**Extending inspection mirror: product brief**

**Who and why**
- Home mechanics and fitters need to see behind engines, ducts and pipes where a head won't fit.
- The product is a small mirror that can be aimed, on a hand-held shaft that changes length.

**View and reach**
- Clear, undistorted view at least 45 mm across; the head passes through a 60 mm opening.
- Overall length with the head straight: at most 310 mm closed, at least 380 mm open.
- At least 130 mm of adjustment, staying at any length without creeping. Moving it takes no more than 15 N.
- The mirror tips at least 90° either way from straight and can face any way round.

**Holding its aim**
- No droop in any position, yet one finger re-aims it with at most 4 N at the mirror's far edge.
- Still holds after 1,000 re-aimings. The owner can take up slack with common hand tools.
- Free play at the mirror, fully open: at most 3 mm either way.

**Handling and abuse**
- At least 100 mm of handle, 12 to 18 mm across, secure in an oily hand.
- Total mass at most 90 g.
- Fully open, it survives a 50 N pull from handle to head, and a 10 N push on the middle of the mirror.
- Laid face down on a bench, the mirror surface stays clear of it.
- Lives in a damp toolbox; meets oil and grease.

**Business**
- 200,000 a year. A cheap product: cost decides between designs that work.
- It mates with no other product, and no product standard applies.
- We are a general hand-tool maker with press, machining, moulding, casting, heat-treatment, finishing and assembly shops, and the usual suppliers of wire, bar, tube, sheet, plastics, fasteners, springs, glass and adhesives.

---

**What the hand and the mirror ask for**

Two loads size the tool: a 50 N pull along the shaft, and 10 N on the mirror with the shaft fully out. The push matters more, because it acts on a long lever.

Everyday use asks for controlled friction. The head weighs about 23 g: 10 g of glass, 10 g of cup and the rest stem and tape. Its moment is about 9 N mm at the nearer pivot and 12 N mm at the farther one. The joint must hold several times that and still yield to a finger.

**One slide is enough**

A fixed shaft can't adjust. Two slides of 65 mm each would give the 130 mm, but they add a third tube, another friction device and another set of play. One slide gives 152.2 mm of travel and a closed length of 280 mm, so I use one.

The slide is an 8 mm brass tube with a 0.4 mm wall, in a 10 mm stainless tube of the same wall. A solid 8 mm steel rod of the same 177 mm length would weigh 70 g, most of the allowance.

At full reach the mirror's centre is 226 mm ahead of the outer tube's mouth. The push gives 10 × 226 = 2,260 N mm, and the inner tube's section modulus is 17.3 mm³, so plain bending is 131 MPa. Contact under the mouth raises this locally. I estimate 285 MPa, against about 360 MPa for half-hard brass, still to be tested.

**Two bearings and two stops from the tube itself**

The outer tube's mouth is rolled down to 8.06 mm round the slide. A brass plug in the slide's rear has a 9.12 mm head running in the 9.2 mm bore. These are the two bearings, about 20 mm apart at full reach, and they carry roughly 120 and 110 N under the push. Their play lets the mirror rock (0.03 + 0.04) / 20 × 226 = 0.8 mm either way.

The same rolled ends are the stops. Outward, the friction shoes meet the mouth, with the plug's head behind them. Inward, the plug meets the rear end, rolled in to 7 mm. No separate collars are needed. The price is that the slide can't be taken apart for repair.

**Friction that holds any length**

Slitting the inner tube into spring fingers would save pieces. But slits as long as the 18.5 mm shoes would end almost under the mouth at full reach, where bending is greatest. Instead, two phosphor bronze shoes, 0.2 mm thick, sit in the 0.6 mm gap between the tubes. Their wing tips stand on the inner tube and their crowns press on the outer bore.

Each wing is curved 6° further than it sits, which I estimate gives 6.8 N a wing. With grease at a friction of 0.16, four wings drag 4 × 6.8 × 0.16 = 4.4 N. The sliding parts weigh about 0.5 N, so they don't creep. At the bore's 4.6 mm radius the drag also resists 20 N mm of turning, against 12 N mm from a bent head.

**A head that can face backwards**

A single ball in an ordinary socket loses. If the socket reaches the equator of a 5.5 mm ball, a 3 mm shank strikes it at 90° − asin(1.5 / 2.75) = 57°. Between two plates the shank can swing past 90°, but only in the plane of the gap. A second ball, 13 mm away, lets the user turn the plates to put that plane where it's wanted. So the link is two equal plates with a ball at each end and a screw midway.

Each ball sits on the rounded rims of two dimples, on a circle of 1.43 mm radius. With 65 N in the screw, each seat carries 32.5 N, or 38 N square to the ball. Dry, at a friction of 0.45, the slip moment is 2 × 38 × 0.45 × 1.43 = 49 N mm. Friction varies, so assembly sets the slip itself, at 42 to 56 N mm, and not a torque.

A rivet would be cheaper than a screw, but the owner couldn't take up wear. An M2.5 × 12 screw and a nylon-insert nut allow it, and the plates' own spring keeps some of the load on as the seats bed in.

**Glass in a cup**

Acrylic is lighter but scratches when wiped with a gritty rag. I use a 50.8 × 2 mm silvered glass disc. Rolling a rim over it would press metal on its edge. Foam tape, 48 mm across and 0.5 mm thick, holds it instead, in a 52.5 mm stainless cup. The rim stands 0.5 mm proud of the glass, so the steel meets the bench first.

**Making 200,000 a year**

- **Cup, plates and shoes** are stamped from strip, so each keeps one thickness and a shallow shape. The plates are C45, spring tempered, nickel plated and baked.
- **Stem and plug** are cold headed from wire, with little waste; the plug's groove is cut afterwards. The stem's ball is 1.8 wire diameters, which heading can gather.
- **Ball stud** is turned from 8 mm free-cutting steel bar in one chucking. It needs a ball, a slim neck and a groove on one axis.
- **Tubes** are sawn from stock. The inner one is nickel plated, then only lightly dented. The outer one is stainless because plating could crack when the ends are rolled.
- **Grip** is nitrile rubber, moulded round a core and stretched over the tube.
- **Bought:** glass, screw and nut. The tape is bought as stock and cut on a steel-rule die.

**Order of assembly**

Weld the stem behind the empty cup, then fit tape and glass, so that the glass never sees the heat. Press the stud and plug into the inner tube and stake both. Hook on the shoes, grease them, and feed the slide into the outer tube from the rear through a funnel. Roll both ends. Push on the grip, wet with alcohol, with the plug off its stop so that air escapes. Last, clamp both dry balls between the plates and tighten to the slip gauge.

**Check against the brief**

*View and size.* The 50.8 mm glass and 52.5 mm cup meet the view and the opening. Length is met at 280 mm closed and 432 mm open, and adjustment at 152 mm. Mass is met at about 80 g. The handle is met: 129.5 mm long and 13.5 to 14.6 mm across before its pointed end. Its hold in an oily hand is to be tested. Face-down clearance is met at 0.5 mm.

*Sliding force.* Met at about 4 N while greased, which also holds the 0.5 N of sliding weight at any length. Dry, at a friction of 0.45, it is 4 × 6.8 × 0.45 = 12 N, within the limit at nominal sizes. Wings curved 8° further than they sit would press with 9 N each and drag 16 N dry, a miss. A tight bore also adds drag, and a loose one cuts the 20 N mm that keeps a bent head from turning. So the drag must be worked out with the bore at 9.15 and 9.28 mm, and the wings' curve toleranced to suit, before release.

*Tipping.* Met in the plane of the plates: 125° at the head's ball and 135° at the shaft's. Across the plates a shank that points straight out stops after about 10°, and a swung one sooner, so the user turns the link first. Each ball turns without limit about its shank.

*Holding and aiming.* Holding is met as assembled: 42 N mm is 3.5 times the 12 N mm of gravity. Across the plates the seats act on a mean arm of 2.55 mm, so slip there may reach an estimated 56 × 2.55 / 1.43 = 100 N mm, which is 1.5 N at the far edge, 68 mm from the ball. Turning a bent head about its own stem means pushing at the side of the rim, 26 mm out, and may take 100 / 26 = 3.8 N. The 3.8 N is too close to the limit to count as met until it is measured at the rim. A slip of 80 N mm would take 5.5 N there, a miss. The lower setting costs margin elsewhere: oil at a friction of 0.16 would leave about 15 N mm, and the seats grip less against the 50 N pull. Oil on the balls would cut the holding margin. Friction after 1,000 re-aimings is to be tested, and so is holding with oil on the balls. Wear counts too: 0.01 mm at each seat takes off 19 N of its 28 N, as the sums for the 50 N pull show, and leaves 42 × 9 / 28 = 13.5 N mm at best, since those sums take the plate to be as narrow everywhere as at its hole. Oil as well would leave 13.5 × 0.16 / 0.45 = 4.8 N mm, and the head would droop. If the tests show such wear, the seats must be harder or the plates springier. Take-up with screwdriver and spanner is met.

*Free play.* Met at nominal sizes, with 0.8 mm, and with the mouth and outer bore at their upper limits, with 1.7 mm. The remaining tolerances are to be checked on samples.

*50 N pull.* Met by calculation at the ball seats. At the lowest slip setting, 42 N mm, each seat carries about 28 N, so the rims alone hold 2 × 28 × tan 31° = 34 N. A dry friction of 0.45 raises that to 2 × 28 × tan(31° + 24°) = 80 N, but oil at 0.16 only to 47 N. Beyond that the ball must spring the plates apart. Each is a 6.5 mm cantilever of about 3 × 206,000 × 0.84 / 6.5³ = 1,900 N/mm, so 0.01 mm adds 19 N a seat, and the rims alone then hold 2 × 47 × tan 31° = 56 N. The grip's hold on the tube and the staked spigots are to be tested.

*10 N push.* To be tested. Once the shanks reach the plates' edges, the plates bend hard: about 135 N at 10.25 mm from the screw, over 1.39 mm³ beside its hole, is up to 1,000 MPa. That relies fully on the spring temper, so the plates' drawing must set a hardness that yields above it, or they must be thicker. The welds on 0.5 mm sheet also need a peel test.

*Damp and oil.* Stainless, brass, bronze, nickel plating, nitrile and acrylic tape suit it; plating wear at the ball seats and the silvering at the glass's edge are to be tested.

*Cost.* Not costed. Pieces, finishing and assembly are still to be priced, and the cheaper options weighed against them.

design.py (build123d, millimetres) builds the pieces and their assembly, and ends with product, the parts list, where each made piece names the folder of its shop programs. Its other words: bodies: what moves as one, the first standing still; joins: how the copies of a body hold; joints: a tree, each at 0 in the pose drawn; holds_by: the pair that keeps a setting, or hand, or load; flexible: thin and springy; stops: copies that meet at the end of a range; order: each copy with the way it comes from, and how far; show: about six seconds of the product at work; stands: false if it is held, hung or bolted down; set: formed after fitting; yearly: how many are made in a year; spec: the ratings, loads, sizes and flows of such a product; turn: leaves its place by turning; tolerances: datums, sizes and fits that matter, by piece.

FILE: design.py
"""Telescoping inspection mirror: a 2 inch glass on a double ball joint, a two-tube shaft and a rubber grip."""

from math import atan, degrees, radians, sin, sqrt

from build123d import *


# Head
GLASS_D = 50.8
GLASS_T, GLASS_EDGE = 2, 0.2  # thickness and ground edge
PAD_D, PAD_T = 48, 0.5  # oil-resistant acrylic foam tape
CUP_D, CUP_T = 52.5, 0.5
CUP_H, CUP_R = 3.5, 1  # depth and inside corner
HEAD_REACH = 42  # ball centre to mirror centre
STEM_D = 3
TAIL_L, TAIL_T = 20, 2  # flat tail, welded behind the cup; extruded to the wire's width, not spread

# Double ball joint: the screw springs both plates onto the dry balls, and is tightened until a gauge shows that they slip at 42 to 56 N mm
BALL_D, SEAT_DEPTH, SEAT_R = 5.5, 0.55, 1
BALL_PITCH = 13
PLATE_L, PLATE_W, PLATE_T, PLATE_EDGE = 20.5, 8.5, 1.2, 0.3
DOME_D, DOME_H = 4.4, 0.9
PLATE_GAP = BALL_D - 2 * SEAT_DEPTH
SEAT_D = sqrt((BALL_D + 2 * SEAT_R) ** 2 - (PLATE_GAP + 2 * SEAT_R) ** 2)
SCREW_D, SCREW_HOLE, SCREW_HEAD_D, SCREW_HEAD_H, SCREW_RIM = 2.5, 2.7, 5, 2.1, 0.9  # ISO 7045 M2.5
RECESS_D, RECESS_W, RECESS_ROOT, RECESS_DEPTH = 3.2, 0.7, 0.8, 1.6  # cross recess, size 1
SCREW_L, SCREW_LEAD = 12, 0.3  # three turns stand clear of the nut's nylon ring
NUT_AF, NUT_H, CROWN_D, CROWN_H, CROWN_R = 5, 2.3, 4.7, 3.5, 0.35  # M2.5 to the pattern of DIN 985
HEAD_SWING, WRIST_SWING = 125, 135  # between the plates, until the cup nears the shaft
TILT = 10  # across them, until a shank meets a plate's edge

# Ball stud, measured from its ball's centre
NECK_D, NECK_R = 2.8, 1.5  # between the plates
CONE_MID, CONE_MID_D = 8.5, 4.8
CONE_END, COLLAR_END = 12.5, 13.5

# Shaft: two drawn tubes, with a film of grease between them
INNER_D, OUTER_D = 8, 10
WALL = 0.4  # the brass drawn half hard
INNER_BORE, OUTER_BORE = INNER_D - 2 * WALL, OUTER_D - 2 * WALL
INNER_L = 177
INNER_OUT = 5.5  # of the inner tube, when closed
MOUTH_D, MOUTH_R = INNER_D + 0.06, 0.4  # lip, rolled down onto the inner tube: front bearing, and the stop for the shoes
PLUG_D, PLUG_HEAD = OUTER_BORE - 0.08, 2  # the end plug's head: rear bearing, and the shoes' backing
HEEL_D, HEEL_R = 7, 0.8  # rolled-in rear of the outer tube: stops the plug, leads into the grip and lets its air out
OUTER_L = INNER_L - INNER_OUT + PLUG_HEAD + WALL

# Stud and plug have the same spigot: knurled by its shoulder, pressed into the inner tube, and staked by dents that bottom in its groove
SPIGOT_D, SPIGOT_L = INNER_BORE + 0.05, 6.5
LEAD_L, LEAD_DEPTH = 1.5, 0.4
STUD_LEAD_L = 2.4  # the stud's lead-in is longer, so that the tube's swelling dies out ahead of the closed lip
DENTS, DENT_AT, DENT_R, DENT_DEPTH = 3, 3, 0.7, 0.45
REAR_DENTS = 2  # between the shoes
GROOVE_D, GROOVE_W = INNER_BORE - 2 * DENT_DEPTH, 1.85

# Friction shoes: a spine hooked into the inner tube; two wings stand on that tube and press on the outer one's bore
SHOE_L, SHOE_T, SPINE_W = 18.5, 0.2, 2  # their length keeps 21 mm of the slide in the outer tube
WING_R, WING_ANGLE, WING_TIP = 2.5, 74, 0.4
WING_FREE = 6  # degrees that each wing is curved further than it sits: 6.8 N a wing, about 4 N of drag in all when greased
HOOK_W, HOOK_R, HOOK_L, HOOK_SET, RELIEF_W = 1.2, 0.4, 0.4, 3, 0.4
HOOK_HOLE, HOOK_HOLE_AT = 2, INNER_L - 2  # over the plug, where the tube carries little bending
STROKE = round(INNER_L - SHOE_L - INNER_OUT - WALL - MOUTH_R, 1)  # until the shoes meet the lip

# Grip
GRIP_AT, GRIP_L = 69.5, 129.5  # from the stud's ball
GRIP_MOUTH_D, GRIP_D, GRIP_EDGE = 13.5, 14.6, 0.8
POINT_L, NIB_R, NIB_ANGLE = 13, 1.2, 55
GRIP_BORE, GRIP_LEAD = OUTER_D - 0.5, 0.5  # stretched over the tube, with a coned mouth
OUTER_AT = COLLAR_END + INNER_OUT
GRIP_DEPTH = OUTER_AT + OUTER_L - GRIP_AT

HEAD_DROOP, SHAFT_DROOP, INNER_TURN, SCREW_TURN = 3.5, 4.5, 25, 25

UP = (Align.CENTER, Align.CENTER, Align.MIN)


def make_glass():
    with BuildPart() as glass:
        Cylinder(GLASS_D / 2, GLASS_T, align=UP)
        chamfer(glass.edges().filter_by(GeomType.CIRCLE), GLASS_EDGE)
    return glass.part


def make_pad():
    with BuildPart() as pad:
        Cylinder(PAD_D / 2, PAD_T, align=UP)
    return pad.part


def make_cup():
    with BuildPart() as cup:
        Cylinder(CUP_D / 2, CUP_H, align=UP)
        fillet(cup.edges().sort_by(Axis.Z)[0], CUP_R + CUP_T)
        offset(amount=-CUP_T, openings=cup.faces().sort_by(Axis.Z)[-1])
    return cup.part


def make_ball_stem():
    """Ball at the origin, shank along z; the tail's flats begin at the cup's rim."""
    tail_at = HEAD_REACH - CUP_D / 2
    with BuildPart() as stem:
        Sphere(BALL_D / 2)
        Cylinder(STEM_D / 2, tail_at + TAIL_L, align=UP)
        with BuildSketch(Plane.XY.offset(tail_at)):
            Circle(STEM_D)
            Rectangle(2 * STEM_D, TAIL_T, mode=Mode.SUBTRACT)
        extrude(amount=TAIL_L, mode=Mode.SUBTRACT)
    return stem.part


def domes(d, rim_r=0):
    """Two spherical caps on z = 0, one over each ball; rim_r blends them into the flat."""
    with BuildPart() as cap:
        with BuildSketch(Plane.XZ):
            with BuildLine():
                rim = (d / 2, 0)
                Polyline(rim, (0, 0), (0, DOME_H))
                if rim_r:
                    rim = JernArc(rim, (-1, 0), rim_r, -2 * degrees(atan(2 * DOME_H / d))) @ 1
                TangentArc((0, DOME_H), rim, tangent=(1, 0))
            make_face()
        revolve(axis=Axis.Z)
    return [Pos(side * BALL_PITCH / 2, 0, 0) * cap.part for side in (-1, 1)]


def make_clamp_plate():
    """Inner face on z = 0. Each ball bears on the rounded rim of a dimple, which stands out as a dome."""
    with BuildPart() as plate:
        with BuildSketch():
            SlotOverall(PLATE_L, PLATE_W)
        extrude(amount=PLATE_T)
        fillet(plate.edges().group_by(Axis.Z)[-1], PLATE_EDGE)
        with Locations((0, 0, PLATE_T)):
            add(domes(DOME_D))
        add(domes(SEAT_D, SEAT_R), mode=Mode.SUBTRACT)
        Hole(SCREW_HOLE / 2)
    return plate.part


def make_screw():
    with BuildPart() as screw:
        with BuildSketch(Plane.XZ):
            with BuildLine():
                Polyline((0, SCREW_HEAD_H), (0, -SCREW_L), (SCREW_D / 2 - SCREW_LEAD, -SCREW_L), (SCREW_D / 2, SCREW_LEAD - SCREW_L),
                         (SCREW_D / 2, 0), (SCREW_HEAD_D / 2, 0), (SCREW_HEAD_D / 2, SCREW_RIM))
                TangentArc((0, SCREW_HEAD_H), (SCREW_HEAD_D / 2, SCREW_RIM), tangent=(1, 0))
            make_face()
        revolve(axis=Axis.Z)
        for plane in (Plane.XZ, Plane.YZ):
            with BuildSketch(plane):
                floor = SCREW_HEAD_H - RECESS_DEPTH
                Polygon((-RECESS_D / 2, SCREW_HEAD_H), (-RECESS_ROOT / 2, floor), (RECESS_ROOT / 2, floor), (RECESS_D / 2, SCREW_HEAD_H), align=None)
            extrude(amount=RECESS_W / 2, both=True, mode=Mode.SUBTRACT)
    return screw.part


def make_lock_nut():
    with BuildPart() as nut:
        with BuildSketch():
            RegularPolygon(NUT_AF / 2, 6, major_radius=False)
        extrude(amount=NUT_H)
        Cylinder(CROWN_D / 2, CROWN_H, align=UP)
        fillet(nut.edges().sort_by(Axis.Z)[-1], CROWN_R)
        Hole(SCREW_D / 2)
    return nut.part


def stud_outline():
    """Ball, neck, hollow cone and collar as (radius, z) edges, from the ball's pole to the collar's shoulder."""
    neck_centre = Vector(NECK_D / 2 + NECK_R, sqrt((BALL_D / 2 + NECK_R) ** 2 - (NECK_D / 2 + NECK_R) ** 2))
    blend, waist = neck_centre.normalized() * BALL_D / 2, (NECK_D / 2, neck_centre.Y)
    with BuildLine() as outline:
        ThreePointArc((0, -BALL_D / 2), (BALL_D / 2, 0), blend)
        RadiusArc(blend, waist, NECK_R)
        ThreePointArc(waist, (CONE_MID_D / 2, CONE_MID), (INNER_D / 2, CONE_END))
        Line((INNER_D / 2, CONE_END), (INNER_D / 2, COLLAR_END))
    return outline.line


def spigot_outline(shoulder, lead=LEAD_L):
    """Shank and lead-in as (radius, z), from a shoulder to the axis, before the groove."""
    r, end = SPIGOT_D / 2, shoulder + SPIGOT_L
    return [(r, shoulder), (r, end - lead), (r - LEAD_DEPTH, end), (0, end)]


def make_ball_stud():
    """Ball at the origin, spigot along z."""
    outline = stud_outline()
    with BuildPart() as stud:
        with BuildSketch(Plane.XZ):
            with BuildLine():
                add(outline)
                Polyline((INNER_D / 2, COLLAR_END), *spigot_outline(COLLAR_END, STUD_LEAD_L), (0, -BALL_D / 2))
            make_face()
            with Locations((GROOVE_D / 2, COLLAR_END + DENT_AT)):
                Rectangle(SPIGOT_D, GROOVE_W, align=(Align.MIN, Align.CENTER), mode=Mode.SUBTRACT)
        revolve(axis=Axis.Z)
    return stud.part


def make_end_plug():
    """Shoulder on z = 0, spigot along z. The groove also clears the shoes' hooks."""
    with BuildPart() as plug:
        with BuildSketch(Plane.XZ) as section:
            Polygon((0, -PLUG_HEAD), (PLUG_D / 2, -PLUG_HEAD), (PLUG_D / 2, 0), *spigot_outline(0), align=None)
            fillet(section.vertices().sort_by_distance((PLUG_D / 2, -PLUG_HEAD))[0], HEEL_R)
            with Locations((GROOVE_D / 2, DENT_AT)):
                Rectangle(SPIGOT_D, GROOVE_W, align=(Align.MIN, Align.CENTER), mode=Mode.SUBTRACT)
        revolve(axis=Axis.Z)
    return plug.part


def make_inner_tube(staked=True):
    """Front end on z = 0. Staked: dented into the grooves of stud and plug."""
    with BuildPart() as tube:
        with BuildSketch():
            Circle(INNER_D / 2)
            Circle(INNER_BORE / 2, mode=Mode.SUBTRACT)
        extrude(amount=INNER_L)
        with Locations(Plane.YZ * Pos(0, HOOK_HOLE_AT)):
            Cylinder(HOOK_HOLE / 2, 2 * INNER_D, mode=Mode.SUBTRACT)
        if staked:
            for at, count in ((DENT_AT, DENTS), (INNER_L - DENT_AT, REAR_DENTS)):
                with Locations((0, 0, at)), PolarLocations(INNER_D / 2 + DENT_R - DENT_DEPTH, count, start_angle=-90):
                    Sphere(DENT_R + WALL)
                    Sphere(DENT_R, mode=Mode.SUBTRACT)
            Cylinder(INNER_D / 2, INNER_L, align=UP, mode=Mode.INTERSECT)
    return tube.part


def make_outer_tube():
    """Mouth on z = 0; both ends are rolled in."""
    ro, ri, floor = OUTER_D / 2, OUTER_BORE / 2, OUTER_L - WALL
    with BuildPart() as tube:
        with BuildSketch(Plane.XZ) as section:
            Polygon((MOUTH_D / 2, 0), (ro, 0), (ro, OUTER_L), (HEEL_D / 2, OUTER_L), (HEEL_D / 2, floor), (ri, floor), (ri, WALL),
                    (MOUTH_D / 2, WALL), align=None)
            for corner, radius in (((ro, 0), MOUTH_R + WALL), ((ri, WALL), MOUTH_R), ((ro, OUTER_L), HEEL_R + WALL), ((ri, floor), HEEL_R)):
                fillet(section.vertices().sort_by_distance(corner)[0], radius)
        revolve(axis=Axis.Z)
    return tube.part


def spine_height():
    """From the shaft's axis to the underside of a shoe's spine, with the wings' crowns on the outer tube's bore."""
    return WING_R + sqrt((OUTER_BORE / 2 - SHOE_T - WING_R) ** 2 - (SPINE_W / 2) ** 2)


def make_friction_shoe():
    """Spine's outer face on z = 0, rear edge on y = 0; wings and hook rise toward the shaft's axis."""
    with BuildPart() as shoe:
        with BuildSketch(Plane.XZ):
            with BuildLine():
                spine = Line((-SPINE_W / 2, SHOE_T / 2), (SPINE_W / 2, SHOE_T / 2))
                for end, side in ((0, -1), (1, 1)):
                    wing = JernArc(spine @ end, (side, 0), WING_R + SHOE_T / 2, side * WING_ANGLE)
                    Line(wing @ 1, wing @ 1 + (wing % 1) * WING_TIP)
            trace(line_width=SHOE_T)
        extrude(amount=-SHOE_L)
        Box(HOOK_W + 2 * RELIEF_W, 2 * (HOOK_SET + RELIEF_W), 4 * SHOE_T, mode=Mode.SUBTRACT)
        with BuildSketch(Plane.YZ):
            with BuildLine():
                root = Line((HOOK_SET + RELIEF_W, SHOE_T / 2), (HOOK_SET, SHOE_T / 2))
                bend = JernArc(root @ 1, (-1, 0), HOOK_R + SHOE_T / 2, -90)
                Line(bend @ 1, bend @ 1 + (0, HOOK_L))
            trace(line_width=SHOE_T)
        extrude(amount=HOOK_W / 2, both=True)
    return shoe.part


def make_grip():
    """Mouth on z = 0; it swells gently toward its closed, pointed end."""
    with BuildPart() as grip:
        with BuildSketch(Plane.XZ) as section:
            with BuildLine():
                shoulder = (GRIP_D / 2, GRIP_L - POINT_L)
                Polyline((0, GRIP_L), (0, GRIP_DEPTH), (GRIP_BORE / 2, GRIP_DEPTH), (GRIP_BORE / 2, 2 * GRIP_LEAD),
                         (GRIP_BORE / 2 + GRIP_LEAD, 0), (GRIP_MOUTH_D / 2, 0), shoulder)
                nib = JernArc((0, GRIP_L), (1, 0), NIB_R, -NIB_ANGLE)
                TangentArc(shoulder, nib @ 1, tangent=Vector(shoulder) - Vector(GRIP_MOUTH_D / 2, 0))
            make_face()
            fillet(section.vertices().group_by(Axis.Y)[0].sort_by(Axis.X)[-1], GRIP_EDGE)
            fillet(section.vertices().sort_by_distance((GRIP_BORE / 2, GRIP_DEPTH))[0], HEEL_R + WALL)
        revolve(axis=Axis.Z)
    return grip.part


# Frames: the link's middle; the head, from its ball; the shaft, from the stud's ball with z toward the grip
link = Pos(0, 0, CUP_D / 2 + HEAD_REACH * sin(radians(HEAD_DROOP)))
head = link * Pos(-BALL_PITCH / 2, 0, 0) * Rot(0, -HEAD_DROOP, 0)
shaft = link * Pos(BALL_PITCH / 2, 0, 0) * Rot(0, 90 + SHAFT_DROOP, 0)
front, rear = link * Rot(90, 0, 0), link * Rot(-90, 0, 0)
cup_back = head * Pos(-HEAD_REACH, -TAIL_T / 2, 0) * Rot(90, 0, 0)
inner = shaft * Pos(0, 0, COLLAR_END) * Rot(0, 0, INNER_TURN)
inner_end = inner * Pos(0, 0, INNER_L) * Rot(180, 0, 0)
shoes = [inner_end * Rot(0, 0, turn) * Pos(0, spine_height() + SHOE_T, 0) * Rot(90, 0, 0) for turn in (90, 270)]

if __name__ == "__main__":
    plate, shoe = make_clamp_plate(), make_friction_shoe()
    assembly = Compound(children=[
        shaft * Pos(0, 0, OUTER_AT) * make_outer_tube(),  # Outer tube-1
        shaft * Pos(0, 0, GRIP_AT) * make_grip(),  # Grip-1
        inner * make_inner_tube(),  # Inner tube-1
        inner_end * make_end_plug(),  # End plug-1
        *[place * shoe for place in shoes],  # Friction shoe
        shaft * make_ball_stud(),  # Ball stud-1
        *[side * Pos(0, 0, PLATE_GAP / 2) * plate for side in (front, rear)],  # Clamp plate
        front * Pos(0, 0, PLATE_GAP / 2 + PLATE_T) * Rot(0, 0, SCREW_TURN) * make_screw(),  # Clamp screw-1
        rear * Pos(0, 0, PLATE_GAP / 2 + PLATE_T) * make_lock_nut(),  # Lock nut-1
        head * Rot(0, -90, 0) * make_ball_stem(),  # Ball stem-1
        cup_back * make_cup(),  # Cup-1
        cup_back * Pos(0, 0, CUP_T) * make_pad(),  # Pad-1
        cup_back * Pos(0, 0, CUP_T + PAD_T) * make_glass(),  # Mirror glass-1
    ])

to_grip, to_mirror = Plane(shaft).z_dir, -Plane(head).x_dir
FRONT, BACK = [0, -1, 0], [0, 1, 0]

product = {
    "name": "Telescoping inspection mirror",
    "yearly": 200000,
    "pieces": {
        # The outer tube is rolled round the slide, so it is stainless and has no plating to crack
        "Outer tube": {"folder": "outer_tube", "material": "stainless steel 304", "finish": "polished stainless steel", "set": True},
        "End plug": {"folder": "end_plug", "material": "brass C260", "finish": "brass"},
        "Grip": {"folder": "grip", "material": "rubber NBR", "finish": "black rubber"},
        "Inner tube": {"folder": "inner_tube", "material": "brass C260", "finish": "nickel", "set": True},
        "Friction shoe": {"folder": "friction_shoe", "material": "phosphor bronze", "finish": "bronze", "flexible": True},  # spring temper
        "Ball stud": {"folder": "ball_stud", "material": "free-cutting steel 11SMnPb30", "finish": "nickel"},
        "Clamp plate": {"folder": "clamp_plate", "material": "steel C45", "finish": "nickel"},
        "Clamp screw": {"bought": "ISO7045 M2.5x12", "finish": "nickel"},
        "Lock nut": {"bought": "nylon-insert lock nut M2.5, DIN 985 pattern", "material": "steel", "finish": "nickel",
                     "threads": [{"male": False, "d": SCREW_D, "pitch": 0.45, "from": [0, 0, 0], "to": [0, 0, NUT_H]}]},
        "Ball stem": {"folder": "ball_stem", "material": "stainless steel 304", "finish": "polished stainless steel"},
        "Cup": {"folder": "cup", "material": "stainless steel 304", "finish": "polished stainless steel"},
        "Pad": {"folder": "pad", "material": "foam", "finish": "white foam"},  # foam tape, adhesive on both faces
        "Mirror glass": {"bought": "silvered mirror glass disc 50.8 x 2", "material": "glass", "finish": "silver mirror", "grams": 10},
    },
    "bodies": {
        "handle": ["Outer tube-1", "Grip-1"],
        "slide": ["Inner tube-1", "End plug-1", "Friction shoe-1", "Friction shoe-2", "Ball stud-1"],
        "link": ["Clamp plate-1", "Clamp plate-2", "Clamp screw-1", "Lock nut-1"],
        "head": ["Ball stem-1", "Cup-1", "Pad-1", "Mirror glass-1"],
    },
    "joins": [
        ["Grip-1", "Outer tube-1", "press"],  # stretched on, wet with alcohol
        *[["Inner tube-1", spigot, join] for spigot in ("Ball stud-1", "End plug-1") for join in ("press", "stake")],
        ["Ball stem-1", "Cup-1", "weld"],  # two resistance welds on the tail's flat, in a jig, before pad and glass go in
        ["Pad-1", "Cup-1", "glue"],  # here and under the glass, the tape's own adhesive
        ["Mirror glass-1", "Pad-1", "glue"],
    ],
    "joints": [
        # Both shoes hold and stop the slide, both plates hold each ball, and the balls turn without end
        {"name": "extend", "type": "turn-slide", "on": "handle", "moves": "slide", "at": shaft.position, "axis": -to_grip,
         "range": [0, STROKE], "holds_by": ["Friction shoe-1", "Outer tube-1"]},
        {"name": "wrist", "type": "ball", "on": "slide", "moves": "link", "at": shaft.position, "axis": -to_grip,
         "range": {"tilt": [-TILT, TILT], "lean": [-WRIST_SWING, WRIST_SWING], "turn": [-180, 180]}, "holds_by": ["Clamp plate-1", "Ball stud-1"]},
        {"name": "swivel", "type": "ball", "on": "link", "moves": "head", "at": head.position, "axis": to_mirror,
         "range": {"tilt": [-TILT, TILT], "lean": [-HEAD_SWING, HEAD_SWING], "turn": [-180, 180]}, "holds_by": ["Clamp plate-1", "Ball stem-1"]},
    ],
    "stops": [
        {"joint": "extend.slide", "at": 0, "between": ["End plug-1", "Outer tube-1"]},
        {"joint": "extend.slide", "at": STROKE, "between": ["Friction shoe-1", "Outer tube-1"]},
    ],
    "order": [
        {"group": "head", "steps": [
            {"put": ["Cup-1"]},
            {"put": ["Ball stem-1"], "from": BACK, "travel": 10},
            {"put": ["Pad-1"], "from": FRONT, "travel": 10},
            {"put": ["Mirror glass-1"], "from": FRONT, "travel": 10}]},
        {"group": "slide", "steps": [
            {"put": ["Ball stud-1"]},
            {"put": ["Inner tube-1"], "from": to_grip, "travel": 15},
            {"put": ["End plug-1"], "from": to_grip, "travel": 15},
            *[{"put": [f"Friction shoe-{n}"], "from": -Plane(place).z_dir, "travel": 8} for n, place in enumerate(shoes, 1)]]},
        {"put": ["Outer tube-1"]},
        {"put": ["@slide"], "from": to_grip, "travel": 200},  # greased, through a funnel that squeezes the shoes; then both ends are rolled
        {"put": ["Grip-1"], "from": to_grip, "travel": 130},  # with the plug off its stop, so that the air escapes
        {"put": ["Clamp plate-2"], "from": BACK, "travel": 10},  # a fixture holds plates and balls until the nut is tight
        {"put": ["@head"], "from": FRONT, "travel": 15},
        {"put": ["Clamp plate-1"], "from": FRONT, "travel": 10},
        {"put": ["Clamp screw-1"], "from": FRONT, "travel": 15},
        {"put": ["Lock nut-1"], "from": BACK, "travel": 10},
    ],
    "show": [
        {"move": {"extend.slide": STROKE}, "seconds": 1.3},
        {"move": {"swivel.turn": 90, "wrist.lean": -20, "swivel.lean": -30}, "seconds": 1.1},
        {"move": {"extend.turn": -100}, "seconds": 1.1},
        {"move": {"extend.turn": 0, "swivel.turn": -180, "wrist.lean": 0, "swivel.lean": 0}, "seconds": 1.4},
        {"move": {"extend.slide": 0, "swivel.turn": 0}, "seconds": 1.3},
    ],
    "stands": False,
    "tolerances": {  # the slide's two bearings, and the bore that takes the spigots
        "Outer tube": {"features": [{"at": [MOUTH_D / 2, 0, WALL / 2], "size": [-0.04, 0.08]},
                                    {"at": [OUTER_BORE / 2, 0, OUTER_L / 2], "size": [-0.05, 0.08]}]},
        "Inner tube": {"features": [{"at": [INNER_BORE / 2, 0, INNER_L / 2], "size": [-0.06, 0.06]}]},
    },

    "spec": {
        "size": [CUP_D / 2 + HEAD_REACH + BALL_PITCH + GRIP_AT + GRIP_L, None, CUP_D],
        "grams": 75,
        "loads": [{"joint": "extend.slide", "newtons": 50},  # a pull against the stop
                  {"on": "Mirror glass-1", "newtons": 10, "way": BACK}],  # a finger on the mirror, across the plates
    },
}
